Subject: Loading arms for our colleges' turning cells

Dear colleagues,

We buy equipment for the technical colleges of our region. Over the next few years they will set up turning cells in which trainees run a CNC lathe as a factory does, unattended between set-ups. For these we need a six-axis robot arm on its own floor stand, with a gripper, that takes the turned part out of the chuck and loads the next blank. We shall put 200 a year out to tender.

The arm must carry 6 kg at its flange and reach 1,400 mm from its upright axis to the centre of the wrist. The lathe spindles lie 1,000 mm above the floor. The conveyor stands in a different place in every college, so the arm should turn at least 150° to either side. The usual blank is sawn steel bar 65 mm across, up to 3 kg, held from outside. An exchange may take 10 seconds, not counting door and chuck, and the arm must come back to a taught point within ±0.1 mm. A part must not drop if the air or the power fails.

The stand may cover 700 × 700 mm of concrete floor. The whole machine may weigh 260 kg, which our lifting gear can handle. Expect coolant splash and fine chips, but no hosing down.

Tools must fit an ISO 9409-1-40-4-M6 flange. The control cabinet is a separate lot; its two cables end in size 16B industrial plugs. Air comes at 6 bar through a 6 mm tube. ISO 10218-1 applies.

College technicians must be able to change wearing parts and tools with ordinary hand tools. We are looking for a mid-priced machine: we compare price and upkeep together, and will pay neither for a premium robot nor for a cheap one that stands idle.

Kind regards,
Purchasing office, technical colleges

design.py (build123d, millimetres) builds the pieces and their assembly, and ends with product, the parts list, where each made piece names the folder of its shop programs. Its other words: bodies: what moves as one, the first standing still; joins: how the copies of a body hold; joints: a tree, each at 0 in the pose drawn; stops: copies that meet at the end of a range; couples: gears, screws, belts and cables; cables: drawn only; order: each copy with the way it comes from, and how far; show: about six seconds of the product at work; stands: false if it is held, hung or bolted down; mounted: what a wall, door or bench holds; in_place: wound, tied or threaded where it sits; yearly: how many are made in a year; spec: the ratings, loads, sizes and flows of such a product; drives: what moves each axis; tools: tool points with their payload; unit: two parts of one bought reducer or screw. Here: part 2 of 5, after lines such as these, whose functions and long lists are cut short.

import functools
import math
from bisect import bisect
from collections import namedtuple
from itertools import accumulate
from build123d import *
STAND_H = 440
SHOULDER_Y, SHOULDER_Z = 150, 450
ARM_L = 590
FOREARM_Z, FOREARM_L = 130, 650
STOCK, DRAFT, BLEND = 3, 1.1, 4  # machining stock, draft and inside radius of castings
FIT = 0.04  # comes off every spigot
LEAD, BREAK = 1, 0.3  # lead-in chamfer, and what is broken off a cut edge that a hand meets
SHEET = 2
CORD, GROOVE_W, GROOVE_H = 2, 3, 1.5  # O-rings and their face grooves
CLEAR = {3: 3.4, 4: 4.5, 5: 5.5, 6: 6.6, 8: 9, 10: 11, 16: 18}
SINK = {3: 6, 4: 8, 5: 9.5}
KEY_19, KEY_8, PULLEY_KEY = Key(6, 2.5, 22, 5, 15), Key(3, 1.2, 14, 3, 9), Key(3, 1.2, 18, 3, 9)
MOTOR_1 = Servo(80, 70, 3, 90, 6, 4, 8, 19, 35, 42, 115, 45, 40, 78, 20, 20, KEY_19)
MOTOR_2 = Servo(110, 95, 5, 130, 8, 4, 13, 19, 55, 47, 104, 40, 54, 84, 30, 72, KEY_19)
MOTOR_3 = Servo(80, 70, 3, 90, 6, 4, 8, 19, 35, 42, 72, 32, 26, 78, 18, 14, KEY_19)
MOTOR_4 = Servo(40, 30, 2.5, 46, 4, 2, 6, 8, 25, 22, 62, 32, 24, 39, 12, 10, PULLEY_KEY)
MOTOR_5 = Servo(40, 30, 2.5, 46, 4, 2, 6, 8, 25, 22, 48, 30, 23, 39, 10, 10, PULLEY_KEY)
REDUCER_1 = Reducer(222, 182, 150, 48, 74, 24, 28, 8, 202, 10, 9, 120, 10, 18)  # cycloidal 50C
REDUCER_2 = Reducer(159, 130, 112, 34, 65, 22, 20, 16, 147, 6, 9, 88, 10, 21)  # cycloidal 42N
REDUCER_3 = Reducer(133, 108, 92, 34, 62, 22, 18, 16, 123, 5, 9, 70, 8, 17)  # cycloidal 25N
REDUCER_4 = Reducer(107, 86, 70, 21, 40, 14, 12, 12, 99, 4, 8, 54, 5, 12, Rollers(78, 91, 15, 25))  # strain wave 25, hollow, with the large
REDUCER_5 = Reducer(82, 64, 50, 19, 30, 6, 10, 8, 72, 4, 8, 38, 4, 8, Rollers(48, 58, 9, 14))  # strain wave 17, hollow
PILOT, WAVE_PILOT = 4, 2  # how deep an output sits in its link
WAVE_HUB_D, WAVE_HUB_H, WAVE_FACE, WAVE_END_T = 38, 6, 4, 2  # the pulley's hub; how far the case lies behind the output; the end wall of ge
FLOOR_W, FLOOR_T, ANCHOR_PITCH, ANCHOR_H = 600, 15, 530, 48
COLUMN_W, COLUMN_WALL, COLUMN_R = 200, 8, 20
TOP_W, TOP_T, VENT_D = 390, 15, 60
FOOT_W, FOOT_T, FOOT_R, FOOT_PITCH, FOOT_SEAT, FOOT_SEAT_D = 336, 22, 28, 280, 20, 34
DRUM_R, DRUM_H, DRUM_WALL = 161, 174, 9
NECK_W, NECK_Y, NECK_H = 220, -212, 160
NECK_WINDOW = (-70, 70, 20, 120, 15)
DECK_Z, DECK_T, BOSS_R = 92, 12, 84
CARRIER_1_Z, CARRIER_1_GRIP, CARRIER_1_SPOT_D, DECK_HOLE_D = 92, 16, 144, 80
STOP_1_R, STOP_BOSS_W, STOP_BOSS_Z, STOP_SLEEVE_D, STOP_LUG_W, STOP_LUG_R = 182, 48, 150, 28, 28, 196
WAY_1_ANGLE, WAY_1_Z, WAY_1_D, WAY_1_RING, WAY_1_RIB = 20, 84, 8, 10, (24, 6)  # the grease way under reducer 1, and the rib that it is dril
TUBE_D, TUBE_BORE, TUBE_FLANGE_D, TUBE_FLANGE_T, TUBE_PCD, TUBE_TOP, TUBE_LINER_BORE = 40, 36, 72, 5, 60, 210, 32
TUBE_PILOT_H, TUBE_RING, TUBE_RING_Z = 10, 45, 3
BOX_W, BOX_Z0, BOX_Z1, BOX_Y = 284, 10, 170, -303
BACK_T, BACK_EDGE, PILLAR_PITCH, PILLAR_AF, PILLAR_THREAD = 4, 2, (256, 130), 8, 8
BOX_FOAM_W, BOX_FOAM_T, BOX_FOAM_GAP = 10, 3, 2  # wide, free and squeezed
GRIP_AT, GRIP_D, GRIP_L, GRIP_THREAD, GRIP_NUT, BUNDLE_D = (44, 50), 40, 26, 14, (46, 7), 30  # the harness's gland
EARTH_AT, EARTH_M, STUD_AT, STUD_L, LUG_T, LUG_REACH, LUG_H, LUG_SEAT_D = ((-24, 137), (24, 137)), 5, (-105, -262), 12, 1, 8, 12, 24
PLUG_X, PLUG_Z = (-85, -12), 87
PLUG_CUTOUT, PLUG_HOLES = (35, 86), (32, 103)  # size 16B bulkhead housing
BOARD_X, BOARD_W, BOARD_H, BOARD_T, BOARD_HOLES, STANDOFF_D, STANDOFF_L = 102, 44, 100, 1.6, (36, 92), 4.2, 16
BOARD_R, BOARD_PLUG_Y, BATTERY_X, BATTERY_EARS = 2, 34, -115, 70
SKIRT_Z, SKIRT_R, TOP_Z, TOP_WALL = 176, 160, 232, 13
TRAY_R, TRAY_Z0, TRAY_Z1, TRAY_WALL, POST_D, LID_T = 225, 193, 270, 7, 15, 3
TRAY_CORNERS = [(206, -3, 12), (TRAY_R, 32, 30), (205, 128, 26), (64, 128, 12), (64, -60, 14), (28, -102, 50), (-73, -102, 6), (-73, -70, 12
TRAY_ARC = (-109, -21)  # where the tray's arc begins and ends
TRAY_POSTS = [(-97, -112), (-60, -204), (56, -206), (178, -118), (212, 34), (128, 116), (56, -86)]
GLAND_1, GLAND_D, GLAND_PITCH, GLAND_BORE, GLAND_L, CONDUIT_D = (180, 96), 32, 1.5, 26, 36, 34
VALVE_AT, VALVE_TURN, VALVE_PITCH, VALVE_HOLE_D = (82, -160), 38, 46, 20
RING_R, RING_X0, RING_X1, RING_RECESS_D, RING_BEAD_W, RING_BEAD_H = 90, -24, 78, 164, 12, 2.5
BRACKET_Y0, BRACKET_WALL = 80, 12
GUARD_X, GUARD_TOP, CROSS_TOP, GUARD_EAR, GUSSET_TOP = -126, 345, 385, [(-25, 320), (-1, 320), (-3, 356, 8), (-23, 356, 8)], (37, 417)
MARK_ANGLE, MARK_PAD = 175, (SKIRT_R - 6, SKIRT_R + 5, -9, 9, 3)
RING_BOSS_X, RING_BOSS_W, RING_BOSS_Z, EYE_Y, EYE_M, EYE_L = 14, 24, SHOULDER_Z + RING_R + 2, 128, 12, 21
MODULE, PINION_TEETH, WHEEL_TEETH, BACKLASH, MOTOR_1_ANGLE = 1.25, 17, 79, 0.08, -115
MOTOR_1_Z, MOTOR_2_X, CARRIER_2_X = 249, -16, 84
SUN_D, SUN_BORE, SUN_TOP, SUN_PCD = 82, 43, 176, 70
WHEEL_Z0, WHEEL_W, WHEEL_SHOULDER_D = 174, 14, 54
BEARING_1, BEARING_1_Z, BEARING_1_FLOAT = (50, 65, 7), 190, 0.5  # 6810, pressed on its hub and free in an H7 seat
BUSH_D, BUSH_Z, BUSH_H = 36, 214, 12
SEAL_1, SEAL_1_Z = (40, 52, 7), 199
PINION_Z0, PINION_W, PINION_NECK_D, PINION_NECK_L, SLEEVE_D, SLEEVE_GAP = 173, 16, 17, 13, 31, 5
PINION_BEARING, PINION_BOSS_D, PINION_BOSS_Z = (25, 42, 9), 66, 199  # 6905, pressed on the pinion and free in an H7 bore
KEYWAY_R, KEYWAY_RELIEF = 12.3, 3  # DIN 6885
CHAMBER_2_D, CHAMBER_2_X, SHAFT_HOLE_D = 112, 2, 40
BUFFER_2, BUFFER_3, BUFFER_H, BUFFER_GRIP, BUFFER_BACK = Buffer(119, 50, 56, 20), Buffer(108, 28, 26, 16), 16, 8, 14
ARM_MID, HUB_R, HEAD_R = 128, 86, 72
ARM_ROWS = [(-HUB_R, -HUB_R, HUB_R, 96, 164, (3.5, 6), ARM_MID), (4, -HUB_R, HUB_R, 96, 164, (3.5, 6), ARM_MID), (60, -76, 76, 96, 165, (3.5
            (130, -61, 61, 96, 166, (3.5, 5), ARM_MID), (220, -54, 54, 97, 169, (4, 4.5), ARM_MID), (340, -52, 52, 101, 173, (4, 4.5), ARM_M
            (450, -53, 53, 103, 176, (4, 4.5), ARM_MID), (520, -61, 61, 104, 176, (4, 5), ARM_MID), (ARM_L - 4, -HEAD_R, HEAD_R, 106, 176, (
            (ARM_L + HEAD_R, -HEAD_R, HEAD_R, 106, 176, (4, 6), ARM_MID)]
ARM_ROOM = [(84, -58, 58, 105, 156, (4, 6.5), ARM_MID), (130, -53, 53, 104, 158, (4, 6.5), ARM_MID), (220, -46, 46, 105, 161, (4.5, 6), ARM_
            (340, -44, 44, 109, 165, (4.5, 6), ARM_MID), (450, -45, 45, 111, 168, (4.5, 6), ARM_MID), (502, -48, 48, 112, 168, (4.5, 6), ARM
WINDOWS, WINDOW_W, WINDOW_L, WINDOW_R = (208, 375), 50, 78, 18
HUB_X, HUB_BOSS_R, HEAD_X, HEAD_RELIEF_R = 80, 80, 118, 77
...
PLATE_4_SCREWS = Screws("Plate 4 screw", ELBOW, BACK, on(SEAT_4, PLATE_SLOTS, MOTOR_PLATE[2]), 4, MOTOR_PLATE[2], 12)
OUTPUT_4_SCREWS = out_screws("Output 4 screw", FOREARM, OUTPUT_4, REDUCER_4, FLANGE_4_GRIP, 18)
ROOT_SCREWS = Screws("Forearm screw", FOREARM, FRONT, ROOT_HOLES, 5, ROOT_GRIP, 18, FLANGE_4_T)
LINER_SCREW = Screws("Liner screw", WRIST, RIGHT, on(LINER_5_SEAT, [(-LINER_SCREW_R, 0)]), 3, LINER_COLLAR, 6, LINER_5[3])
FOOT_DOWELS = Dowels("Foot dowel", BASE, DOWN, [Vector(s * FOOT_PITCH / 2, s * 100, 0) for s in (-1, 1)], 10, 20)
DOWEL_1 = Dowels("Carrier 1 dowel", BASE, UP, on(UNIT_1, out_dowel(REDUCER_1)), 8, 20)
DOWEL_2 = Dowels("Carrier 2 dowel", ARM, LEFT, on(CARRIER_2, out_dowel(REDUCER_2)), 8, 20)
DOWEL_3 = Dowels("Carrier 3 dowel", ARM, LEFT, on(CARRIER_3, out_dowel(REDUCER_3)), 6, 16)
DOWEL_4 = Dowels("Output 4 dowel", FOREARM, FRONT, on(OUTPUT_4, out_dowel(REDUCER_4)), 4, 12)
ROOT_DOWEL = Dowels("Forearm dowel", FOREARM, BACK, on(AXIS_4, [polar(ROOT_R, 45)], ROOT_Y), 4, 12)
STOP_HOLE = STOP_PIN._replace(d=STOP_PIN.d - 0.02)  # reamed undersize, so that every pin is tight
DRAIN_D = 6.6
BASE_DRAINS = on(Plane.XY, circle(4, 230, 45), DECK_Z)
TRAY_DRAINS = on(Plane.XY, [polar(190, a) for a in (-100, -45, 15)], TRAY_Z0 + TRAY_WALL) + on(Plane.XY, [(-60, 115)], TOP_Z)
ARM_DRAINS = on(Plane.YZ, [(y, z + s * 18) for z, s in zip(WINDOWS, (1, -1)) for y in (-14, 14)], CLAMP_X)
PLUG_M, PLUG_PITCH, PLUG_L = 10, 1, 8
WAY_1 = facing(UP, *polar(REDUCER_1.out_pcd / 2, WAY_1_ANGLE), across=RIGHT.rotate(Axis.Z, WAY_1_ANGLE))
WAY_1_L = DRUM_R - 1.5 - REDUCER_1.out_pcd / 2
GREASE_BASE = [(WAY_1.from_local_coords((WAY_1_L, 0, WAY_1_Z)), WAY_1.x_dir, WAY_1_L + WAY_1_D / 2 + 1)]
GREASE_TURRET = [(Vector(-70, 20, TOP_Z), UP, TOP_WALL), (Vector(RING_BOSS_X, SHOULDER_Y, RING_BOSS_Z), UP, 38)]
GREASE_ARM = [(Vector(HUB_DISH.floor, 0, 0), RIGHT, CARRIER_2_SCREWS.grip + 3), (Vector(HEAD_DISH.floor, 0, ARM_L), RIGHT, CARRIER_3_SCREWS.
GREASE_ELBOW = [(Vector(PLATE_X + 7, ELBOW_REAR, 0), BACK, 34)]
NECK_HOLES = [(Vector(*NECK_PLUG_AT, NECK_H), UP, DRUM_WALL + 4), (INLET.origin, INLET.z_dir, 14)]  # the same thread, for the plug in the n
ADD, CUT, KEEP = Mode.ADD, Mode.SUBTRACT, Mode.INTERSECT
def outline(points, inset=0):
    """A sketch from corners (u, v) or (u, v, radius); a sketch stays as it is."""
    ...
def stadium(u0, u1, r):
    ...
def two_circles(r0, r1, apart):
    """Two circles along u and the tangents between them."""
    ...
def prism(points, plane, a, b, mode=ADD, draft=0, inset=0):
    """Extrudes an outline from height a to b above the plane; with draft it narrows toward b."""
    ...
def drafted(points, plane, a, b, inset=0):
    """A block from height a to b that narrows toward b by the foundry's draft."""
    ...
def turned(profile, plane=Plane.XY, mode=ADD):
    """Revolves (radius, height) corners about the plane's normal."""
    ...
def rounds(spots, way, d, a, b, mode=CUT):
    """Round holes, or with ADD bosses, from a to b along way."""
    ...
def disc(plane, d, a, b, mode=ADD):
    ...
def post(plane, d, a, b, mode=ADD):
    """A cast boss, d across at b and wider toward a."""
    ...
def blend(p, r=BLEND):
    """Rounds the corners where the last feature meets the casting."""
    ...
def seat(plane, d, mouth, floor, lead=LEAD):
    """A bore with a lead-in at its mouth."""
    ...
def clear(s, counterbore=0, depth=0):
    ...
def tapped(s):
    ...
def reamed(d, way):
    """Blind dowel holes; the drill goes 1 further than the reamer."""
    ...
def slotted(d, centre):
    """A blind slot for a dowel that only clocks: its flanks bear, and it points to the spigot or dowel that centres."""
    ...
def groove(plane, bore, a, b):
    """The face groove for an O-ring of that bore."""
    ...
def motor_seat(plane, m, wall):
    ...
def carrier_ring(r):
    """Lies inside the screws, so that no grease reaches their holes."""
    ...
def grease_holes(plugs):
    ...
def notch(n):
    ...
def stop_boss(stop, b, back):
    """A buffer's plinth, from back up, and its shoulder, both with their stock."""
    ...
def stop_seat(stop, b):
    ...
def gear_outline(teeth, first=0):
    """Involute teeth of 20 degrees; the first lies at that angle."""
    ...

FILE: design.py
def belt_teeth(teeth, a, b):
    """The round-bottomed gaps of an HTD pulley."""
    with BuildSketch(Plane.XY.offset(a), mode=Mode.PRIVATE) as s:
        with PolarLocations(pitch_r(teeth) - PITCH_LINE - TOOTH_DEPTH + TOOTH_GAP_D, teeth):
            SlotOverall(2 * TOOTH_GAP_D, TOOTH_GAP_D)
    extrude(s.sketch, b - a, mode=CUT)


# ---- Flowing bodies
def section(x, y0, y1, z0, z1, n, mid, slope, side):
    """The outline across X at x: y0 to y1 wide at height mid, z0 to z1 high. n: 2 an ellipse, 3 full, 6 nearly square; (above, below) if they differ. Both halves lean in from mid by slope, the draft."""
    y, half, edges = (y0 + y1) / 2, (y1 - y0) / 2, []
    for high, power in zip((z1 - mid, z0 - mid), n if isinstance(n, tuple) else (n, n)):
        if abs(high) < 1e-6:
            edges.append(Edge.make_line((x, y1, mid), (x, y0, mid)))
            continue
        lean = min(slope * abs(high), 0.6 * half)
        turns = [k * math.pi / 400 for k in range(401)]
        rise = [abs(math.sin(t)) ** (2 / power) if 0 < k < 400 else 0 for k, t in enumerate(turns)]
        fine = [Vector(x, y + (half - lean * r) * math.copysign(abs(math.cos(t)) ** (2 / power), math.cos(t)), mid + high * r) for t, r in zip(turns, rise)]
        run = [0, *accumulate((b - a).length for a, b in zip(fine, fine[1:]))]
        spots = [(bisect(run, s := run[-1] * k / 12) - 1, s) for k in range(1, 12)]
        points = [fine[0], *(fine[i] + (fine[i + 1] - fine[i]) * ((s - run[i]) / (run[i + 1] - run[i])) for i, s in spots), fine[-1]]
        ways = [Vector(0, -lean, way * high).normalized() * (run[-1] / 12) for way in (1, -1)]
        edges.append(Edge.make_spline(points, ways, parameters=list(range(13)), scale=False))
    return Wire([edges[side < 0], Edge.make_line((x, y0, mid), (x, y1, mid))] if side else edges)


def rounded(s, depth, how):
    """Rows that close the end s over depth: a "dome", a barrel about "y" or "z" (which narrows at its tip, for draft), or "flat" with an edge of that radius."""
    x, y0, y1, z0, z1, n, mid = s
    y, out = (y0 + y1) / 2, []
    for f in (0.12, 0.2, 0.3, 0.4, 0.5, 0.6, 0.7, 0.8, 0.87, 0.93, 0.97, 0.99, 1):
        fy, fz = {"dome": (f, f), "y": (1, f), "z": (f, 1 - (1 - f) ** 4 * 1.3), "flat": (1, 1)}[how]
        edge = abs(depth) * (1 - f) * (how == "flat")
        out.append((x + depth * (1 - math.sqrt(1 - f * f)), y + (y0 - y) * fy + edge, y + (y1 - y) * fy - edge, mid + (z0 - mid) * fz + edge, mid + (z1 - mid) * fz - edge, n, mid))
    return out


def even(rows):
    """Rows at even steps, on curves that pass through the given ones and never overshoot them: a loft through uneven sections bulges."""
    flat = [(*r[:5], *(r[5] if isinstance(r[5], tuple) else (r[5], r[5])), r[6]) for r in rows]
    steps = [math.hypot(b[0] - a[0], max(abs(v - u) for u, v in zip(a[1:5], b[1:5]))) for a, b in zip(flat, flat[1:])]
    rates = [[(v - u) / h for u, v in zip(a, b)] for a, b, h in zip(flat, flat[1:], steps)]
    slopes = [rates[0], *([2 * p * q / (p + q) if p * q > 0 else 0 for p, q in zip(a, b)] for a, b in zip(rates, rates[1:])), rates[-1]]
    out, count = [], min(max(round(sum(steps) / 15), 20), 40)
    for i in range(count):
        s, k = i * sum(steps) / (count - 1), 0
        while k < len(steps) - 1 and s > steps[k]:
            s, k = s - steps[k], k + 1
        t, h = s / steps[k], steps[k]
        r = [(1 + 2 * t) * (1 - t) ** 2 * a + t * (1 - t) ** 2 * h * p + t * t * (3 - 2 * t) * b + t * t * (t - 1) * h * q for a, b, p, q in zip(flat[k], flat[k + 1], slopes[k], slopes[k + 1])]
        out.append((*r[:5], (r[5], r[6]), r[7]))
    return out


def laid(rows, wall, start, end, past):
    rows = [(*r[:5], r[5] if len(r) > 5 else 2.5, r[6] if len(r) > 6 else (r[3] + r[4]) / 2) for r in rows]
    if wall:
        slope = lambda k, i: (rows[min(k + 1, len(rows) - 1)][i] - rows[max(k - 1, 0)][i]) / (rows[min(k + 1, len(rows) - 1)][0] - rows[max(k - 1, 0)][0])
        rows = [(r[0], *(r[i] + wall * math.hypot(1, slope(k, i)) * (1 if i % 2 else -1) for i in range(1, 5)), *r[5:]) for k, r in enumerate(rows)]
    for way, how in ((1, start), (-1, end)):
        first, rest = (rows[0], rows[1:]) if way > 0 else (rows[-1], rows[-2::-1])
        first = (first[0] + way * (wall if how else -past * bool(wall)), *first[1:])
        rows = ((rounded(first, way * max(how[0] - wall, 1), how[1]) if how else [first]) + rest)[::way]
    return even(rows)


def body(rows, wall=0.0, start=None, end=None, side=0, past=1.0, draft=1.5, at=Plane.XY):
    """A smooth solid along X through rows (x, y0, y1, z0, z1, n, mid); n and mid may be left off; mid = z0 (a flat bottom) is for solid bodies with square or dome ends only.
    start, end: (depth, "dome", "y", "z" or "flat") closes that end inside the first or last x, round or with an edge radius, and the next row lies further in than depth; None cuts it square and leaves it open.
    With wall: the room inside, which runs past an open end. side: 1 or -1 gives only what lies above or below mid; a room then reaches 1 past it, so that a half shell is the one less the other. at: where X, Y and Z lie."""
    rows = [(*r[:6], r[6] - side * bool(wall)) for r in laid(rows, wall, start, end, past)]
    near = [(rows[max(k - 1, 0)], rows[min(k + 1, len(rows) - 1)]) for k in range(len(rows))]
    steep = [min(math.hypot(1, max(abs(b[1] - a[1]), abs(b[2] - a[2])) / (b[0] - a[0])), 4) for a, b in near]
    return Solid.make_loft([at * section(*r, math.tan(math.radians(draft)) * s, side) for r, s in zip(rows, steep)])


# ---- Pedestal: fillet-welded by MIG
def make_floor_plate():
    with BuildPart() as p:
        prism(oblong(FLOOR_W, FLOOR_W, 4), Plane.XY, 0, FLOOR_T)
        rounds(ANCHORS, UP, CLEAR[16], 0, FLOOR_T)
        disc(Plane.XY, VENT_D, 0, FLOOR_T, CUT)
    return p.part


def make_column():
    with BuildPart() as p:
        prism(oblong(COLUMN_W, COLUMN_W, COLUMN_R), Plane.XY, 0, STAND_H - FLOOR_T - TOP_T)
        prism(oblong(COLUMN_W, COLUMN_W, COLUMN_R), Plane.XY, 0, STAND_H, CUT, inset=COLUMN_WALL)
    return p.part


def make_top_plate():
    with BuildPart() as p:
        prism(oblong(TOP_W, TOP_W, 4), Plane.XY, -TOP_T, 0)
        rounds(FOOT_BOLTS.spots, UP, CLEAR[16], -TOP_T, 0)
        reamed(FOOT_DOWELS, DOWN)
    return p.part


# ---- Base
@functools.cache
def base_skin():
    """The casting's outside, with its stock."""
    top, inner = DRUM_H + STOCK, DRUM_R - DRUM_WALL - 3
    with BuildPart() as p:
        prism(oblong(FOOT_W + 1, FOOT_W + 1, FOOT_R), Plane.XY, -STOCK, FOOT_T, draft=2)
        turned([(0, 0), (DRUM_R + 6, 0), (DRUM_R + 6, FOOT_T), (DRUM_R, FOOT_T, 5), (DRUM_R - 3, top), (0, top)])
        with BuildPart() as neck:
            prism(rect(-NECK_W / 2, NECK_W / 2, NECK_Y - 2 * STOCK, -90, 8), Plane.XY, -STOCK, NECK_H, draft=DRAFT)
            fillet(neck.faces().sort_by(Axis.Z)[-1].edges(), 4)
        blend(p, 6)
        boss = CARRIER_1_Z + PILOT + STOCK
        turned([(0, boss), (BOSS_R, boss), (BOSS_R + 7, DECK_Z), (inner - 2, DECK_Z, 8), (inner, top), (0, top)], mode=CUT)
        w = STOP_BOSS_W / 2
        prism([(-w, inner + 2), (w, inner + 2), (w, STOP_1_R + w, w - 1), (-w, STOP_1_R + w, w - 1)], Plane.XY, DECK_Z - DECK_T, STOP_BOSS_Z, draft=DRAFT)  # for the stop pin
        blend(p)
    return p.part


@functools.cache
def base_room():
    """The core under the deck and through the neck."""
    inner, under, boss = DRUM_R - DRUM_WALL - 2, DECK_Z - DECK_T, CARRIER_1_Z - CARRIER_1_GRIP - STOCK
    with BuildPart() as p:
        prism(rect(-NECK_W / 2 + 11, NECK_W / 2 - 11, NECK_Y + BACK_SCREWS.through, -90, 6), Plane.XY, 12, NECK_H - DRUM_WALL)
        disc(Plane.XY, 2 * DRUM_R - 2, 0, NECK_H, CUT)
        prism(rect(*NECK_WINDOW[:2], 12, under - 8, 10), Plane.XZ, 120, -NECK_Y - BACK_SCREWS.through - 1)
        prism(rect(*NECK_WINDOW), Plane.XZ, -NECK_Y - BACK_SCREWS.through - 1, -NECK_Y + 10)
        hole = DECK_HOLE_D / 2 - STOCK
        turned([(0, -STOCK), (inner, -STOCK), (inner, under, 8), (BOSS_R + 7, under), (BOSS_R, boss), (hole, boss), (hole, CARRIER_1_Z + PILOT + STOCK), (0, CARRIER_1_Z + PILOT + STOCK)])
        prism(rect(0, WAY_1_L, -WAY_1_RIB[0] / 2, WAY_1_RIB[0] / 2), WAY_1, under, under - WAY_1_RIB[1], CUT, draft=20)
    return p.part


def make_base():
    with BuildPart() as p:
        add(base_skin())
        add(base_room(), mode=CUT)
        disc(Plane.XY, 600, -10, 0, CUT)
        disc(Plane.XY, 600, DRUM_H, DRUM_H + 10, CUT)
        disc(BACK_FACE, 600, 0, 10, CUT)
        disc(UNIT_1, 2 * BOSS_R + 12, PILOT, PILOT + 10, CUT)
        seat(UNIT_1, REDUCER_1.out_d, PILOT, 0)
        disc(UNIT_1, DECK_HOLE_D, -30, 0, CUT)
        disc(UNIT_1, CARRIER_1_SPOT_D, -30, -CARRIER_1_GRIP, CUT)
        clear(CARRIER_1_SCREWS)
        slotted(DOWEL_1, UNIT_1.origin)
        clear(FOOT_BOLTS, FOOT_SEAT_D, 5)
        rounds(FOOT_DOWELS.spots, UP, FOOT_DOWELS.d, 0, FOOT_T + 5)
        rounds(BASE_DRAINS, UP, DRAIN_D, -DECK_T, 0)
        tapped(BACK_SCREWS)
        tapped(EARTH_SCREWS)
        reamed(STOP_HOLE, DOWN)
        for spot, way, depth in NECK_HOLES:
            rounds([spot], way, PLUG_M, -depth, 2)
        grease_holes(GREASE_BASE)
        disc(WAY_1, WAY_1_D, WAY_1_Z, CARRIER_1_Z, CUT)
        disc(WAY_1, WAY_1_RING + 2 * CORD, CARRIER_1_Z - GROOVE_H, CARRIER_1_Z, CUT)
        notch(BASE_NOTCH)
    return p.part


def make_cable_tube():
    """Screwed to the fixed carrier from below and leads the harness through axis 1."""
    top = TUBE_TOP - CARRIER_1_Z
    with BuildPart() as p:
        turned(cable_tube_outside(top) + cable_tube_bore(top)[::-1])
        turned(rect(TUBE_RING / 2, TUBE_FLANGE_D / 2, TUBE_RING_Z, TUBE_RING_Z + GROOVE_W), mode=CUT)
        rounds(on(Plane.XY, circle(4, TUBE_PCD, 45)), DOWN, CLEAR[5], 0, TUBE_FLANGE_T)
    return p.part


def cable_tube_outside(top):
    pilot = (REDUCER_1.hollow_d - FIT) / 2
    return [(TUBE_D / 2 - 1, top), (TUBE_D / 2, top - 3), (TUBE_D / 2, TUBE_PILOT_H), (pilot - 0.5, TUBE_PILOT_H), (pilot, TUBE_PILOT_H - 0.5), (pilot, 0), (TUBE_FLANGE_D / 2, 0), (TUBE_FLANGE_D / 2, -TUBE_FLANGE_T)]


def cable_tube_bore(top):
    return [(TUBE_BORE / 2 + 0.3, top), (TUBE_BORE / 2, top - 0.3), (TUBE_BORE / 2, 0.5 - TUBE_FLANGE_T), (TUBE_BORE / 2 + 0.5, -TUBE_FLANGE_T)]


TUBE_LINER_L = TUBE_TOP - CARRIER_1_Z + TUBE_FLANGE_T + 2


def tube_liner_outside():
    r, collar, land = TUBE_BORE / 2, TUBE_D / 2 - 0.5, 20
    return [(r - 0.5, TUBE_LINER_L), (r - 0.1, TUBE_LINER_L - 1), (r - 0.1, land + 1), (r + 0.04, land), (r + 0.04, 0), (collar, 0), (collar, -LINER_COLLAR)]


def tube_liner_bore():
    r = TUBE_LINER_BORE / 2
    return [(r + 0.8, TUBE_LINER_L), (r, TUBE_LINER_L - 3), (r, 3 - LINER_COLLAR), (r + 0.8, -LINER_COLLAR)]


def make_tube_liner():
    """Keeps the twisting harness off the steel tube, into whose top it is pressed."""
    with BuildPart() as p:
        turned(tube_liner_outside() + tube_liner_bore()[::-1])
    return p.part


# ---- Junction box
def channel(half, t, leg):
    """A U of sheet: its web's outside lies on v = 0, its legs rise to leg; the bends are t inside."""
    return [(-half, leg), (-half, 0, 2 * t), (half, 0, 2 * t), (half, leg), (half - t, leg), (half - t, t, t), (t - half, t, t), (t - half, leg)]


def back_outline():
    return oblong(BOX_W + 2 * BACK_EDGE, BOX_H + 2 * BACK_EDGE, 4, 0, BOX_MID)


def make_back_plate():
    """Screwed to the base's neck; carries the harness's gland, the battery and its board."""
    with BuildPart() as p:
        prism(back_outline(), BACK_FACE, 0, BACK_T)
        disc(GRIP, GRIP_D + 0.5, -BACK_T, 0, CUT)
        clear(BACK_SCREWS)
        clear(EARTH_SCREWS)
        rounds(BOARD_SCREWS.spots, BACK, STANDOFF_D, -STANDOFF_L, 0)
        tapped(PILLARS)
        tapped(BATTERY_SCREWS)
    return p.part


BOX_SECTION, BOX_DEEP = facing(RIGHT, 0, BOX_Y, BOX_MID, DOWN), NECK_Y - BACK_T - BOX_FOAM_GAP - BOX_Y


def make_junction_box():
    """A channel that carries the two sockets; four screws draw its rim into the foam until it stands on the pillars."""
    with BuildPart() as p:
        prism(channel(BOX_H / 2, SHEET, BOX_DEEP), BOX_SECTION, -BOX_W / 2, BOX_W / 2)
        for x in PLUG_X:
            prism(oblong(*PLUG_CUTOUT, 2, x, PLUG_Z), BOX_FACE, -SHEET, 0, CUT)
        rounds(SOCKET_SCREWS.spots, FRONT, CLEAR[SOCKET_SCREWS.size], 0, SHEET)
        disc(STUD_SEAT, EARTH_M, -SHEET, 0, CUT)  # earth stud
        clear(BOX_SCREWS)
    return p.part


def make_box_end():
    """TIG-welded tight into the channel and ground flush."""
    h = BOX_H / 2 - SHEET
    with BuildPart() as p:
        prism([(-h, SHEET, SHEET), (h, SHEET, SHEET), (h, BOX_DEEP), (-h, BOX_DEEP)], Plane.XY, 0, SHEET)
    return p.part


def make_battery_board():
    """Backs up the six encoders."""
    with BuildPart() as p:
        prism(oblong(BOARD_W, BOARD_H, BOARD_R), Plane.XY, 0, BOARD_T)
        rounds(on(Plane.XY, grid(*BOARD_HOLES)), UP, 3.2, 0, BOARD_T)
    return p.part


# ---- Turret
@functools.cache
def tray_outline():
    corners = [polar(TRAY_R, TRAY_ARC[1]), *[c[:2] for c in TRAY_CORNERS], polar(TRAY_R, TRAY_ARC[0])]
    with BuildSketch(mode=Mode.PRIVATE) as s:
        with BuildLine():
            Polyline(*corners)
            ThreePointArc(corners[-1], polar(TRAY_R, -45), corners[0])
        make_face()
        for u, v, r in [(*corners[0], 100), *TRAY_CORNERS, (*corners[-1], 14)]:
            fillet(s.vertices().sort_by_distance((u, v, 0))[0], r)
    return s.sketch


def rib(profile, plane, at, foot, top, thick):
    """A cast wall about height at above the plane: thick at its top, with draft down to its foot."""
    wide = thick / 2 + (top - foot) / 50
    across = Plane(plane.origin, plane.z_dir, plane.z_dir.cross(UP))
    with BuildPart(mode=Mode.PRIVATE) as p:
        prism(profile, plane, at - wide, at + wide)
        prism([(at - wide, foot), (at + wide, foot), (at + thick / 2, top + 1), (at - thick / 2, top + 1)], across, -400, 400, KEEP)
    add(p.part)


def guard_outline():
    """With the ear that the lead of encoder 2 is tied to."""
    with BuildSketch(mode=Mode.PRIVATE) as s:
        add(outline([(-55, TRAY_Z0 + 2), (BRACKET_Y0 + 6, TRAY_Z0 + 2), (BRACKET_Y0 + 6, GUARD_TOP), (-50, GUARD_TOP, 70)]))
        add(outline(GUARD_EAR))
    return s.sketch

@functools.cache
def turret_skin():
    """The casting's outside, with its stock."""
    front, right = SHOULDER_Y + RING_R - 4, RING_X1 - 2
    with BuildPart() as p:
        add(drafted(tray_outline(), Plane.XY, TRAY_Z0, TRAY_Z1 - SEAM))
        add(drafted(tray_outline(), Plane.XY, TRAY_Z1, TRAY_Z0 + TRAY_WALL, TRAY_WALL + 1), mode=CUT)
        for x, y in TRAY_POSTS:
            post(facing(UP, x, y), POST_D, TRAY_Z0 + 1, TRAY_Z1 + STOCK)
        turned([(0, SKIRT_Z - STOCK), (SKIRT_R - 0.5, SKIRT_Z - STOCK), (SKIRT_R, TRAY_Z0), (SKIRT_R - 1, TOP_Z, 22), (0, TOP_Z)])
        prism(oblong(MOTOR_1.side + 8, MOTOR_1.side + 8, 10, *MOTOR_1_XY), Plane.XY, TOP_Z - 1, MOTOR_1_Z + STOCK, draft=2)
        blend(p)
        # shoulder bracket, open to the left, and the ring on it
        bracket = [(BRACKET_Y0, TRAY_Z0 + 2), (SKIRT_R + 2, TRAY_Z0 + 2), (front, 340, 120), (front, SHOULDER_Z), (BRACKET_Y0, SHOULDER_Z)]
        prism(bracket, Plane.YZ, RING_X0 + 2, right)
        pocket = [(BRACKET_Y0 + BRACKET_WALL, TOP_Z + 2, 10), (SKIRT_R + 8, TOP_Z + 2, 10), (front - BRACKET_WALL, 342, 20), (front - BRACKET_WALL, 420), (BRACKET_Y0 + BRACKET_WALL, 420)]
        prism(pocket, Plane.YZ, RING_X0, right - BRACKET_WALL - 5, CUT)
        turned([(0, RING_X0), (RING_R, RING_X0, 3), (RING_R, RING_X1 + STOCK), (0, RING_X1 + STOCK)], SHOULDER)
        blend(p)
        turned([(RING_R - 4, RING_X0), (RING_R + RING_BEAD_H, RING_X0, 1.5), (RING_R + RING_BEAD_H, RING_X0 + RING_BEAD_W, 4), (RING_R - 4, RING_X0 + RING_BEAD_W + 9)], SHOULDER)
        prism([(SHOULDER_Y - 80, SHOULDER_Z + 30), (SHOULDER_Y - 56, RING_BOSS_Z, 30), (SHOULDER_Y + 14, RING_BOSS_Z, 3), (SHOULDER_Y + 22, SHOULDER_Z + 70)], Plane.YZ, RING_BOSS_X - RING_BOSS_W / 2, RING_BOSS_X + RING_BOSS_W / 2)
        add(drafted(rect(*MARK_PAD), SKIRT_NOTCH.plane, SKIRT_Z - TRAY_Z0, STOCK))
        add(drafted(rect(-STOP_LUG_W / 2, STOP_LUG_W / 2, -STOP_LUG_R, 6 - SKIRT_R, 3), Plane.XY, TRAY_Z0, SKIRT_Z - STOCK))  # meets the stop pin
        # gusset on the right, guard wall on the left, cross wall under motor 2
        rib([(-57, TOP_Z - 2), (BRACKET_Y0 + 5, TOP_Z - 2), (BRACKET_Y0 + 5, GUSSET_TOP[1]), (*GUSSET_TOP, 8), (-56, TRAY_Z1 + 4)], Plane.YZ, right - 8, TOP_Z - 2, GUSSET_TOP[1], 8)
        rib(guard_outline(), Plane.YZ, GUARD_X + 6, TRAY_Z0 + 2, GUARD_EAR[-1][1], 8)
        rib([(GUARD_X - 4, TRAY_Z0 + 2), (RING_X0 + 6, TRAY_Z0 + 2), (RING_X0 + 6, CROSS_TOP), (GUARD_X, CROSS_TOP, 12)], Plane.XZ, -BRACKET_Y0 - 6, TRAY_Z0 + 2, CROSS_TOP, 8)
        prism(rect(-2, 44, TOP_Z + 2, TRAY_Z1 - 3, 10), Plane.YZ, right - 20, right + 6, CUT)  # cable way into the tray
        corners = [(right - 14, 10, TOP_Z), (GUARD_X + 12, 10, TOP_Z), (GUARD_X / 2, BRACKET_Y0, TOP_Z), (right - 14, BRACKET_Y0, 310), (GUARD_X + 12, BRACKET_Y0, 290), (*polar(SKIRT_R, -45), TRAY_Z0 + TRAY_WALL)]
        fillet([min(p.edges(), key=lambda e: e.distance_to(corner)) for corner in corners], BLEND)
        prism(rect(2 - BUFFER_2.shoulder, BUFFER_BACK + BUFFER_2.t - 2, -55, BUFFER_2.w / 2, 3), STOPS_2[0], -19, -3)  # ties the rear stop to ring and bracket
        for stop in STOPS_2:
            stop_boss(stop, BUFFER_2, -16)
    return p.part


@functools.cache
def turret_boss():
    """What hangs under the deck: the gear room's wall and the two bearing bosses."""
    r, face, roof = REDUCER_1.body_d / 2 + STOCK, CARRIER_1_Z + flange_top(REDUCER_1) - STOCK, TOP_Z - TOP_WALL
    with BuildPart() as p:
        turned([(r - 2 * STOCK, face), (REDUCER_1.flange_d / 2 + 1, face), (REDUCER_1.flange_d / 2 + 1, face + 29), (r + 9, face + 42), (r + 9, roof + 1), (r - 2 * STOCK, roof + 1)])
        disc(Plane.XY, BEARING_1[1] + 12, BEARING_1_Z - STOCK, roof + 1)
        disc(facing(UP, *MOTOR_1_XY), PINION_BOSS_D, PINION_BOSS_Z, roof + 1)
    return p.part


@functools.cache
def turret_casting():
    inner, roof, r = SKIRT_R - DRUM_WALL, TOP_Z - TOP_WALL, REDUCER_2
    flange_x = CARRIER_2_X - flange_top(r) + STOCK
    with BuildPart() as p:
        add(turret_skin())
        turned([(0, SKIRT_Z - STOCK), (inner, SKIRT_Z - STOCK), (inner, roof, 14), (0, roof)], mode=CUT)
        add(turret_boss())
        turned([(0, RING_X1 + STOCK), (r.flange_d / 2 - 2, RING_X1 + STOCK), (r.flange_d / 2 - 2, flange_x), (r.body_d / 2 - STOCK, flange_x), (r.body_d / 2 - STOCK, flange_x - 18),
                (CHAMBER_2_D / 2, flange_x - 24), (CHAMBER_2_D / 2, CHAMBER_2_X, 8), (SHAFT_HOLE_D / 2 - STOCK, CHAMBER_2_X), (SHAFT_HOLE_D / 2 - STOCK, MOTOR_2_X - STOCK),
                (RING_RECESS_D / 2 - STOCK, MOTOR_2_X - STOCK), (RING_RECESS_D / 2 - STOCK, RING_X0), (0, RING_X0)], SHOULDER, CUT)
    return p.part


def make_turret():
    r1, r2 = REDUCER_1, REDUCER_2
    with BuildPart() as p:
        add(turret_casting())
        # underside: reducer 1, the wheel's bearing, the seal
        disc(UNIT_1, r1.flange_d + 10, flange_top(r1) - 10, flange_top(r1), CUT)
        turned(rect(SKIRT_R - DRUM_WALL - 2, SKIRT_R + 7, SKIRT_Z - 10, SKIRT_Z), mode=CUT)
        seat(UNIT_1, r1.body_d, flange_top(r1), r1.length - 4)
        disc(Plane.XY, BEARING_1[1] + 16, BEARING_1_Z - 10, BEARING_1_Z, CUT)
        seat(Plane.XY, BEARING_1[1], BEARING_1_Z, BEARING_1_Z + BEARING_1[2] + BEARING_1_FLOAT, 0.5)
        disc(Plane.XY, BEARING_1[1] - 5, BEARING_1_Z, SEAL_1_Z - 0.5, CUT)
        seat(Plane.XY, SEAL_1[1], SEAL_1_Z - 0.5, SEAL_1_Z + SEAL_1[2], 0.5)
        disc(Plane.XY, TUBE_D + 2, SEAL_1_Z, BUSH_Z, CUT)
        tapped(CASE_1_SCREWS)
        notch(SKIRT_NOTCH)
        # top: motor 1, the cable hole, the cover's posts
        prism(oblong(MOTOR_1.side + 9, MOTOR_1.side + 9, 10, *MOTOR_1_XY), Plane.XY, MOTOR_1_Z, MOTOR_1_Z + 5, CUT)
        motor_seat(SEAT_1, MOTOR_1, MOTOR_1_Z - PINION_BOSS_Z + 1)
        disc(Plane.XY, BUSH_D, TUBE_TOP, MOTOR_1_Z, CUT)
        tapped(MOTOR_1_SCREWS)
        rounds(LID_SCREWS.spots, UP, POST_D + 3, 0, 5)
        tapped(LID_SCREWS)
        # shoulder ring
        disc(SHOULDER, 2 * RING_R + 2, RING_X1, RING_X1 + 5, CUT)
        for stop in STOPS_2:
            stop_seat(stop, BUFFER_2)
        notch(RING_2_NOTCH)
        seat(CASE_2, r2.flange_d + 2, CARRIER_2_X - RING_X1, flange_top(r2))
        seat(CASE_2, r2.body_d, flange_top(r2), r2.length - 9)
        disc(SHOULDER, RING_RECESS_D, RING_X0, MOTOR_2_X, CUT)
        motor_seat(SEAT_2, MOTOR_2, CHAMBER_2_X - MOTOR_2_X)
        for s in (CASE_2_SCREWS, MOTOR_2_SCREWS, BUFFER_2_SCREWS, EYEBOLT, TURRET_EARTH_SCREW):
            tapped(s)
        grease_holes(GREASE_TURRET)
        rounds(TRAY_DRAINS, UP, DRAIN_D, -TOP_WALL - 2, 0)
    return p.part


@functools.cache
def lid_outline():
    """The tray's rim, less the strip that the bracket and its gusset take."""
    with BuildSketch(mode=Mode.PRIVATE) as s:
        add(outline(tray_outline(), 1))
        add(outline(rect(40, RING_X1 + 2, -60, 200, 3)), mode=CUT)
    return s.sketch


def make_turret_cover():
    with BuildPart() as p:
        prism(lid_outline(), Plane.XY, 0, LID_T)
        rounds(on(Plane.XY, TRAY_POSTS), UP, CLEAR[5], 0, LID_T)
        rounds(on(Plane.XY, [GLAND_1]), UP, GLAND_D + 0.5, 0, LID_T)
        rounds(on(Plane.XY, [VALVE_AT]), UP, VALVE_HOLE_D, 0, LID_T)
        rounds(on(Plane.XY, [(v.X, v.Y) for v in VALVE_SCREWS.spots]), UP, VALVE_SCREWS.size, 0, LID_T)
    return p.part


def wheel_outside():
    hub, top = BEARING_1[0] / 2 + 0.005, BEARING_1_Z + BEARING_1[2]
    tip, face = MODULE * (WHEEL_TEETH / 2 + 1), WHEEL_Z0 + WHEEL_W
    return [(hub - 0.5, top), (hub, top - 0.5), (hub, BEARING_1_Z), (WHEEL_SHOULDER_D / 2, BEARING_1_Z), (WHEEL_SHOULDER_D / 2, face), (tip, face), (tip, WHEEL_Z0)]


def make_centre_wheel():
    """With the reducer's hollow sun it is the double gear of axis 1."""
    with BuildPart() as p:
        prism(gear_outline(WHEEL_TEETH), Plane.XY, WHEEL_Z0, WHEEL_Z0 + WHEEL_W)
        turned([(0, BEARING_1_Z + BEARING_1[2]), *wheel_outside()[:5], (0, WHEEL_Z0 + WHEEL_W)])
        disc(Plane.XY, SUN_BORE, WHEEL_Z0, TOP_Z, CUT)
        seat(Plane.XY, SUN_D, WHEEL_Z0, SUN_TOP, 0.5)
        clear(WHEEL_SCREWS, SINK[4], 6)
    return p.part


PINION_L, PINION_BORE_L = MOTOR_1_Z - SLEEVE_GAP - PINION_Z0, MOTOR_1.shaft_l - SLEEVE_GAP


def pinion_outside():
    tip, neck, journal = MODULE * (PINION_TEETH / 2 + 1), PINION_W + PINION_NECK_L, PINION_BEARING[0] / 2 + 0.005
    shoulder = neck + PINION_BEARING[2]
    return [(tip, 0), (tip, PINION_W), (PINION_NECK_D / 2, PINION_W), (PINION_NECK_D / 2, neck), (journal - 0.5, neck), (journal, neck + 0.5), (journal, shoulder),
            (SLEEVE_D / 2 - LEAD, shoulder), (SLEEVE_D / 2, shoulder + LEAD), (SLEEVE_D / 2, PINION_L)]


def make_pinion():
    """Keyed on the shaft of motor 1 and drawn onto its end by one screw; its own bearing, 25 over the mesh, takes the tooth force."""
    with BuildPart() as p:
        prism(gear_outline(PINION_TEETH), Plane.XY, 0, PINION_W)
        turned([(0, PINION_W), *pinion_outside()[2:], (0, PINION_L)])
        seat(Plane.XY, MOTOR_1.shaft_d, PINION_L, PINION_L - PINION_BORE_L, 0.5)
        disc(Plane.XY, CLEAR[5], 0, PINION_L, CUT)
        disc(Plane.XY.offset(PINION_L - PINION_BORE_L), 2 * KEYWAY_R + 1, 0, KEYWAY_RELIEF, CUT)  # room for the broach's chips
        prism(rect(0, KEYWAY_R, -KEY_19.w / 2, KEY_19.w / 2), Plane.XY, PINION_L - PINION_BORE_L + 1, PINION_L, CUT)
    return p.part


# ---- Upper arm
@functools.cache
def arm_skin():
    """The casting's outside, with its stock."""
    with BuildPart() as p:
        add(body(ARM_ROWS, start=(HUB_R, "z"), end=(HEAD_R, "z"), at=ARM_LOFT))
        post(Plane.YZ, 2 * HUB_BOSS_R - 2, ARM_MID - 8, HUB_X - STOCK)
        blend(p, 6)
        for lug in (HUB_LUG, HEAD_LUG):
            corners = [(side * r * math.tan(math.radians(lug.half)), lug.z + r, 6) for side, r in ((-1, lug.start), (1, lug.start), (1, lug.end), (-1, lug.end))]
            prism(corners, Plane.YZ, ARM_MID - 10, HUB_X + 0.5, draft=2)
            blend(p)
        fillet(p.edges().filter_by_position(Axis.X, HUB_X + 0.4, HUB_X + 0.6), 1.5)
        for y, z in CLAMPS:
            prism(oblong(24, CLAMP_PITCH + 22, 10, y, z), Plane.YZ, ARM_MID + 22, CLAMP_X + STOCK, draft=2)
            blend(p, 6)
        post(facing(RIGHT, 0, 0, ARM_L), 2 * (HEAD_RELIEF_R - STOCK), HEAD_X - STOCK - 30, HEAD_X - STOCK, CUT)
        post(facing(RIGHT, 0, 0, ARM_L), HEAD_DISH.d, CLAMP_X, HEAD_DISH.floor + STOCK, CUT)
    return p.part


@functools.cache
def arm_room():
    """The long core, with its prints through the two windows, and the core of the hub's dish."""
    with BuildPart() as p:
        add(body(ARM_ROOM, start=(14, "flat"), end=(14, "flat"), at=ARM_LOFT))
        for z in WINDOWS:
            prism(oblong(WINDOW_W + 2, WINDOW_L + 2, WINDOW_R, 0, z), Plane.YZ, ARM_MID - 4, HUB_X - 10, draft=2)
        post(Plane.YZ, HUB_DISH.d, CLAMP_X, HUB_DISH.floor + STOCK)
    return p.part


def make_upper_arm():
    with BuildPart() as p:
        add(arm_skin())
        add(arm_room(), mode=CUT)
        disc(Plane.YZ, 2 * HUB_BOSS_R + 4, HUB_X - 10, HUB_X, CUT)
        disc(facing(RIGHT, 0, 0, ARM_L), 2 * HEAD_RELIEF_R, HUB_X, HEAD_X, CUT)
        for unit, r, dish, screws, dowel in ((CARRIER_2, REDUCER_2, HUB_DISH, CARRIER_2_SCREWS, DOWEL_2), (CARRIER_3, REDUCER_3, HEAD_DISH, CARRIER_3_SCREWS, DOWEL_3)):
            seat(unit, r.out_d, PILOT, 0)
            disc(facing(RIGHT, 0, 0, dish.z), dish.d - 2, dish.floor, dish.seat, CUT)
            disc(facing(RIGHT, 0, 0, dish.z), dish.cover_d + 2, dish.seat, CLAMP_X, CUT)
            clear(screws)
            slotted(dowel, unit.origin)
            groove(unit, carrier_ring(r), -GROOVE_H, 0)
        for y, z in CLAMPS:
            prism(oblong(30, 60, 0, y, z), Plane.YZ, CLAMP_X, CLAMP_X + 5, CUT)
        rounds(ARM_DRAINS, RIGHT, DRAIN_D, ARM_MID - CLAMP_X, 0)
        disc(ARM_EARTH, LUG_SEAT_D, 0, 5, CUT)
        for s in (HUB_SCREWS, HEAD_SCREWS, CLAMP_SCREWS, ARM_EARTH_SCREW):
            tapped(s)
        grease_holes(GREASE_ARM)
        notch(HUB_NOTCH)
        notch(HEAD_NOTCH)
    return p.part


def dish_cover(dish):
    with BuildPart() as p:
        disc(Plane.XY, dish.cover_d, 0, SHEET)
        rounds(on(Plane.XY, circle(4, dish.pcd, 45)), UP, CLEAR[4], 0, SHEET)
    return p.part


def make_hub_cover():
    return dish_cover(HUB_DISH)


def make_head_cover():
    return dish_cover(HEAD_DISH)


def make_clamp_plate():
    tail = -CLAMP_REACH - STRAP_L / 2
    with BuildPart() as p:
        prism([(12, -24, 8), (12, 24, 8), (-12, 24, 8), (-30, 15, 10), (tail, 15, 4), (tail, -15, 4), (-30, -15, 10), (-12, -24, 8)], Plane.XY, 0, CLAMP_T)
        rounds(on(Plane.XY, [(0, s * CLAMP_PITCH / 2) for s in (-1, 1)]), UP, CLEAR[6], 0, CLAMP_T)
        rounds(on(Plane.XY, [(s * STRAP_PITCH / 2 - CLAMP_REACH, 0) for s in (-1, 1)]), UP, STRAP_SCREWS.size, 0, CLAMP_T)
    return p.part


def make_strap():
    """Squeezes the conduit, in its rubber liner, down on its plate."""
    r, t, end = STRAP_BORE / 2, STRAP_T, STRAP_L / 2
    with BuildPart() as p:
        prism([(-end, 0), (end, 0), (end, t), (r + t, t, t), (r + t, r), (-r - t, r), (-r - t, t, t), (-end, t)], Plane.XZ, -STRAP_W / 2, STRAP_W / 2)
        disc(facing(BACK, z=r), 2 * (r + t), -STRAP_W / 2, STRAP_W / 2)
        prism([(-end, -5), (end, -5), (end, 0), (r, 0, 2 * t), (r, r), (-r, r), (-r, 0, 2 * t), (-end, 0)], Plane.XZ, -STRAP_W, STRAP_W, CUT)
        disc(facing(BACK, z=r), 2 * r, -STRAP_W, STRAP_W, CUT)
        rounds(on(Plane.XY, [(s * STRAP_PITCH / 2, 0) for s in (-1, 1)]), UP, CLEAR[5], 0, t)
    return p.part


# ---- Elbow
BELT_4 = facing(FRONT, z=FOREARM_Z, across=BELT_4_WAY)


def elbow_block(inset=0, front=BULKHEAD_Y, section=ELBOW_SECTION):
    """The faceted block that housing and cover share."""
    with BuildPart(mode=Mode.PRIVATE) as p:
        add(drafted(ELBOW_SIDE, Plane.YZ, ELBOW_W / 2, -ELBOW_W / 2, inset))
        prism(section, Plane.XZ, -front, 100, KEEP, inset=inset)
    return p.part


@functools.cache
def elbow_nose():
    w = ELBOW_W / 2
    with BuildPart() as p:
        prism([(-w, CHIN_Z, 6), (w, CHIN_Z, 6), *ELBOW_SECTION[2:]], Plane.XZ, -BULKHEAD_Y, -NOSE_Y - STOCK, draft=1)
        turned([(0, BULKHEAD_Y), (2 * w - 10, BULKHEAD_Y), (NOSE_R + 0.3, NOSE_Y - 10, 20), (NOSE_R, NOSE_Y + STOCK), (0, NOSE_Y + STOCK)], NOSE, KEEP)
    return p.part


@functools.cache
def elbow_room():
    """The core through the nose, and the belt's pocket."""
    r = REDUCER_4
    with BuildPart() as p:
        disc(NOSE, r.body_d - 2 * STOCK, OUTPUT_4_Y - r.length - 4, NOSE_Y + STOCK)
        prism(two_circles(32, 21.5, centres(BELT_4_L)), BELT_4, SEAT_4_Y - STOCK, OUTPUT_4_Y - r.length)
    return p.part


def elbow_haunch():
    """Thickens the side wall from the boss of motor 3 to the nose, into which it sweeps: a start of axis 1 (110 Nm, 246 N) gives under 20 MPa and 0.4 mm at the tool."""
    toe = HAUNCH_X - HAUNCH_R - 1
    with BuildPart(mode=Mode.PRIVATE) as p:
        add(drafted(HAUNCH, Plane.YZ, PLATE_X + 1, toe))
        prism([(HAUNCH_X, -100), (HAUNCH_X, BULKHEAD_Y + 0.5, HAUNCH_R), (toe - 1, BULKHEAD_Y + 0.5), (toe - 1, -100)], Plane.XY, -100, ELBOW_TOP, CUT)
    return p.part


@functools.cache
def elbow_casting():
    r, flange_x = REDUCER_3, CARRIER_3_X - flange_top(REDUCER_3) + STOCK
    with BuildPart() as p:
        add(elbow_block())
        disc(Plane.YZ, 600, -ELBOW_W, PLATE_X, CUT)
        add(elbow_nose())
        turned([(0, MOTOR_3_X - STOCK), (55, MOTOR_3_X - STOCK), (57, PLATE_X - 12), (68, PLATE_X + 1), (ELBOW_RING_R, PLATE_X + 2), (ELBOW_RING_R, ELBOW_RING_X + STOCK), (0, ELBOW_RING_X + STOCK)], Plane.YZ)
        blend(p)
        add(elbow_haunch())
        blend(p)
        for stop in STOPS_3:
            stop_boss(stop, BUFFER_3, PLATE_X - PAD_X)
        disc(facing(RIGHT, 0, *GLAND_2), GLAND_D + 16, PLATE_X + 1, PAD_X + STOCK)
        disc(ELBOW_EARTH, LUG_SEAT_D - 2, -EARTH_PAD - 1, STOCK)
        prism(oblong(MOTOR_PLATE[1] + 2, MOTOR_PLATE[0] - 2, 6), SEAT_4, MOTOR_PLATE[2] - STOCK, MOTOR_PLATE[2] + 4)
        for s in (REAR_SCREW, CHIN_SCREW):  # lugs for the cover
            prism(rect(-9, PLATE_X + 2 - COVER_SCREW_X, -COVER_LUG / 2, COVER_LUG / 2, 3), Plane(s.spots[0], RIGHT - s.way * s.way.X, s.way), -COVER_LUG, 0)
        for spot in SIDE_SCREWS.spots:
            prism(rect(spot.Y - 8, BULKHEAD_Y + 4, spot.Z - 8, spot.Z + 8, 3), Plane.YZ, spot.X, spot.X + SIDE_SCREWS.through)
        add(elbow_room(), mode=CUT)
        turned([(0, ELBOW_RING_X + STOCK), (r.flange_d / 2 - 2, ELBOW_RING_X + STOCK), (r.flange_d / 2 - 2, flange_x), (r.body_d / 2 - STOCK, flange_x), (r.body_d / 2 - STOCK, flange_x - 18),
                (48, flange_x - 21), (48, PLATE_X - 4, 4), (SHAFT_HOLE_D / 2 - STOCK, PLATE_X - 4), (SHAFT_HOLE_D / 2 - STOCK, MOTOR_3_X - STOCK), (0, MOTOR_3_X - STOCK)], Plane.YZ, CUT)
    return p.part


def motor_4_pad():
    return oblong(MOTOR_PLATE[1] + 8, MOTOR_PLATE[0] + 4, 9)


def make_elbow_housing():
    r3, r4 = REDUCER_3, REDUCER_4
    with BuildPart() as p:
        add(elbow_casting())
        # right side: reducer 3, buffers, conduit
        disc(Plane.YZ, 2 * ELBOW_RING_R + 2, ELBOW_RING_X, ELBOW_RING_X + 5, CUT)
        seat(CASE_3, r3.flange_d + 2, CARRIER_3_X - ELBOW_RING_X, flange_top(r3))
        seat(CASE_3, r3.body_d, flange_top(r3), r3.length - 8)
        for stop in STOPS_3:
            stop_seat(stop, BUFFER_3)
        notch(RING_3_NOTCH)
        disc(facing(RIGHT, 0, *GLAND_2), GLAND_D + 18, PAD_X, PAD_X + 5, CUT)
        disc(facing(RIGHT, 0, *GLAND_2), GLAND_D, PLATE_X, PAD_X, CUT)
        # left side: motor 3
        disc(SEAT_3, 114, -5, 0, CUT)
        motor_seat(SEAT_3, MOTOR_3, PLATE_X - MOTOR_3_X)
        disc(ELBOW_EARTH, LUG_SEAT_D, 0, STOCK, CUT)
        # nose: reducer 4, its seal, the motor plate's pad
        disc(NOSE, 2 * NOSE_R + 4, NOSE_Y, NOSE_Y + 5, CUT)
        seat(NOSE, SEAL_4[1], NOSE_Y, NOSE_Y - SEAL_4[2])
        disc(CASE_4, r4.flange_d + 2, -10, flange_top(r4), CUT)
        seat(CASE_4, r4.body_d, flange_top(r4), r4.length + 2, 0.5)
        prism(motor_4_pad(), SEAT_4, 0, MOTOR_PLATE[2], CUT)
        notch(NOSE_NOTCH)
        for s in (CASE_3_SCREWS, BUFFER_3_SCREWS, MOTOR_3_SCREWS, CASE_4_SCREWS, PLATE_4_SCREWS, REAR_SCREW, CHIN_SCREW, SIDE_SCREWS, COUPLER_SCREWS, ELBOW_EARTH_SCREW):
            tapped(s)
        grease_holes(GREASE_ELBOW)
    return p.part


@functools.cache
def elbow_hood(inset=0, section=tuple(ELBOW_SECTION)):
    """The outside of the elbow's cover, drawn on past its two open edges, or with inset its room."""
    with BuildPart() as p:
        add(drafted(ELBOW_BULGE, Plane.YZ, ELBOW_W / 2, ELBOW_LEFT + inset, inset))
        fillet(p.faces().sort_by(Axis.X)[0].edges(), 6 - inset)
        disc(Plane.YZ, 600, 0, ELBOW_W, CUT)
        add(elbow_block(inset, BULKHEAD_Y + 30, list(section)))
        add(drafted(rect(-200, BULKHEAD_Y + 20, -200, 300), Plane.YZ, PLATE_X + STOCK, ELBOW_LEFT), mode=KEEP)
        if not inset:
            fillet(p.edges().sort_by_distance((-ELBOW_W / 2, 0, ELBOW_BULGE[0][1]))[0], 6)
    return p.part


def elbow_shell(past):
    """The hood's wall, up to that far past the housing's side wall and bulkhead."""
    with BuildPart(mode=Mode.PRIVATE) as p:
        add(elbow_hood())
        add(elbow_hood(COVER_WALL), mode=CUT)
        disc(Plane.YZ, 600, PLATE_X + past, ELBOW_W, CUT)
        disc(NOSE, 600, BULKHEAD_Y + past, NOSE_Y, CUT)
    return p.part


def make_elbow_cover():
    """The faceted hood over motors 3 and 4; it floats on its screws until it lies on the four lugs."""
    with BuildPart() as p:
        add(elbow_shell(-HOOD_FOAM_GAP))
        for s in (REAR_SCREW, CHIN_SCREW, SIDE_SCREWS):
            rounds(s.spots, s.way, COVER_HOLE_D, -1, s.grip)
    return p.part

def make_large_pulley():
    """32 teeth HTD 5M, hollow, on the wave generators of axes 4 and 5."""
    with BuildPart() as p:
        disc(Plane.XY, 2 * (pitch_r(LARGE_TEETH) - PITCH_LINE), -PULLEY_PILOT, PULLEY_W - PULLEY_PILOT)
        seat(Plane.XY, WAVE_HUB_D, -PULLEY_PILOT, 0, 0.3)
        seat(Plane.XY, WAVE_HUB_D, PULLEY_W - PULLEY_PILOT, PULLEY_WEB, 0.3)
        disc(Plane.XY, PULLEY_BORE, 0, PULLEY_WEB, CUT)
        rounds(on(Plane.XY, circle(4, PULLEY_PCD, 45)), UP, CLEAR[3], 0, PULLEY_WEB)
        belt_teeth(LARGE_TEETH, -PULLEY_PILOT, PULLEY_W)
    return p.part


def make_motor_plate():
    """Slides on its four screws to tension the belt."""
    with BuildPart() as p:
        prism(oblong(MOTOR_PLATE[1], MOTOR_PLATE[0], 5), Plane.XY, 0, MOTOR_PLATE[2])
        disc(Plane.XY, MOTOR_4.spigot_d + 0.4, 0, MOTOR_PLATE[2], CUT)
        rounds(on(Plane.XY, motor_holes(MOTOR_4)), UP, MOTOR_4.screw, 0, MOTOR_PLATE[2])
        with BuildSketch():
            with Locations(*PLATE_SLOTS):
                SlotCenterToCenter(2 * MOTOR_PLATE_SLIDE, CLEAR[4])
        extrude(amount=MOTOR_PLATE[2], mode=CUT)
    return p.part


def liner(size):
    """Keeps the leads off a hollow wave generator; snapped into the turning link."""
    with BuildPart() as p:
        turned(liner_outside(size) + [(size[1] / 2, -LINER_COLLAR), (size[1] / 2, size[2])])
    return p.part


def liner_outside(size):
    r, length, barb = size[0] / 2, size[2], size[3] + 0.2
    return [(r - 0.3, length), (r - 0.1, length - 0.5), (r - 0.1, barb + 2.5), (r + BARB, barb + 0.5), (r + BARB, barb), (r + 0.03, barb), (r + 0.03, 0), (size[4] / 2, 0), (size[4] / 2, -LINER_COLLAR)]


def make_forearm_liner():
    return liner(LINER_4)


def make_wrist_liner():
    """A screw through its collar makes it turn with the wrist; it carries the spool, whose leads come in by the slot."""
    length = LINER_5[2]
    with BuildPart() as p:
        add(liner(LINER_5))
        prism(rect(0, LINER_5[0], -LINER_SLOT_W / 2, LINER_SLOT_W / 2), Plane.XY, length - LINER_SLOT_L, length, CUT)
        disc(facing(UP, -LINER_SCREW_R), CLEAR[LINER_SCREW.size], -LINER_COLLAR, 0, CUT)
    return p.part


SPOOL_H, SPOOL_BEND = SPOOL_GAP + 2 * SPOOL_T, inward(SPOOL_R + FLAT_T)


def make_spool():
    """The two flat leads of motor 6 wind on it like a clock spring, never tighter than 8 thicknesses; its curved slot holds their inner ends."""
    bore, top = LINER_5[0] / 2, SPOOL_T + SPOOL_GAP
    with BuildPart() as p:
        turned([(bore, 0), (SPOOL_RIM_R, 0), (SPOOL_RIM_R, SPOOL_T), (SPOOL_R, SPOOL_T), (SPOOL_R, top), (SPOOL_RIM_R, top), (SPOOL_RIM_R, SPOOL_H), (bore, SPOOL_H)])
        with BuildSketch(Plane.XY.offset(SPOOL_T)):
            with BuildLine(mode=Mode.PRIVATE) as way:
                CenterArc((SPOOL_BEND, -SPOOL_BEND), SPOOL_BEND, -45, 135)
            SlotArc(way.edge(), 2 * FLAT_T)
        extrude(amount=SPOOL_H, mode=CUT)
        disc(SPOOL_SCREW, 3, -1, SPOOL_R, CUT)
    return p.part


# ---- Forearm
def forearm_flange_outside():
    """From the reducer's side to the forearm's."""
    hub, back, pilot, top = SEAL_4[0] / 2, OUTPUT_4_Y - WAVE_PILOT, (FLANGE_4_PILOT_D - FIT) / 2, ROOT_Y + FLANGE_4_PILOT_H
    return [(hub - 1, back), (hub, back + 3), (hub, ROOT_Y - FLANGE_4_T), (NOSE_R - 0.5, ROOT_Y - FLANGE_4_T), (NOSE_R, ROOT_Y - FLANGE_4_T + 0.5),
            (NOSE_R, ROOT_Y - 0.5), (NOSE_R - 0.5, ROOT_Y), (pilot, ROOT_Y), (pilot, top - 0.5), (pilot - 0.5, top)]


def make_forearm_flange():
    """Joins the forearm to reducer 4 and is the track of its seal."""
    shape = forearm_flange_outside()
    with BuildPart() as p:
        turned([(0, shape[0][1]), *shape, (0, shape[-1][1])], AXIS_4)
        seat(OUTPUT_4, REDUCER_4.out_d, WAVE_PILOT, 0, 0.5)
        disc(OUTPUT_4, FLANGE_4_POCKET_D, -FLANGE_4_GRIP, -40, CUT)
        seat(OUTPUT_4, LINER_4[0], -FLANGE_4_GRIP, 0, 0.5)
        clear(OUTPUT_4_SCREWS)
        rounds(DOWEL_4.spots, FRONT, DOWEL_4.d, 0, FLANGE_4_GRIP)
        tapped(ROOT_SCREWS)
        reamed(ROOT_DOWEL, BACK)
        notch(FLANGE_4_NOTCH)
    return p.part


def flank(profile, x0, x1):
    """A pad from x0 to x1, with draft on both faces from the forearm's middle plane."""
    with BuildPart(mode=Mode.PRIVATE) as p:
        prism(profile, Plane.YZ, x0, x1)
        prism([(x0, 0), (x0 + 1.5, -60), (x1 - 1.5, -60), (x1, 0), (x1 - 1.5, 60), (x0 + 1.5, 60)], Plane.XZ, -800, 100, KEEP)
    add(p.part)


@functools.cache
def forearm_skin():
    """The casting's outside, with its stock."""
    with BuildPart() as p:
        add(body(FOREARM_ROWS, end=(50, "y"), at=FOREARM_LOFT))
        prism([(ROOT_Y - STOCK - 2, 0), (ROOT_Y - STOCK, -90), (FOREARM_L, -90), (FOREARM_L, 90), (ROOT_Y - STOCK, 90)], Plane.YZ, -90, 90, KEEP)
        flank(stadium(CHEEK_Y0, FOREARM_L, CHEEK_R), CHEEK_X0 - STOCK - 1, CHEEK_X1)
        blend(p, 2)
        flank(rect(*HATCH), 20, HATCH_X + STOCK + 1)
        blend(p, 3)
        prism(oblong(AIR_X[1] - AIR_X[0] + 20, 20, 9, sum(AIR_X) / 2, AIR_Y), Plane.XY, 38, AIR_Z + STOCK, draft=3)
        blend(p, 3)
    return p.part


@functools.cache
def forearm_room():
    """The core, with its prints out of the root, the belt's pocket and the hatch."""
    with BuildPart() as p:
        add(body(FOREARM_ROOM, start=(20, "y"), end=(43, "y"), at=FOREARM_LOFT))
        flank(stadium(CHEEK_Y0, FOREARM_L, POCKET_R - STOCK), CHEEK_X0 - 25, SEAT_5_X - STOCK)
        flank(rect(*HATCH_WINDOW), 10, HATCH_X + 25)
        flank(stadium(FOREARM_L, FOREARM_L, REDUCER_5.body_d / 2 - STOCK), CHEEK_X0, CHEEK_X1 + 16)
    return p.part


def motor_5_window():
    return oblong(MOTOR_5.side + 22, MOTOR_5.side + 6, 6, MOTOR_5_Y - 7, 0)


def air_pad():
    return oblong(50, 26, 9, sum(AIR_X) / 2, AIR_Y)


def flute():
    return rect(ROOT_Y + ROOT_GRIP, FLUTE_END, -FLUTE_W / 2, FLUTE_W / 2, FLUTE_R)


FLUTE_PLANES = [facing(way, across=FRONT) for way in (RIGHT, UP, LEFT, DOWN)]
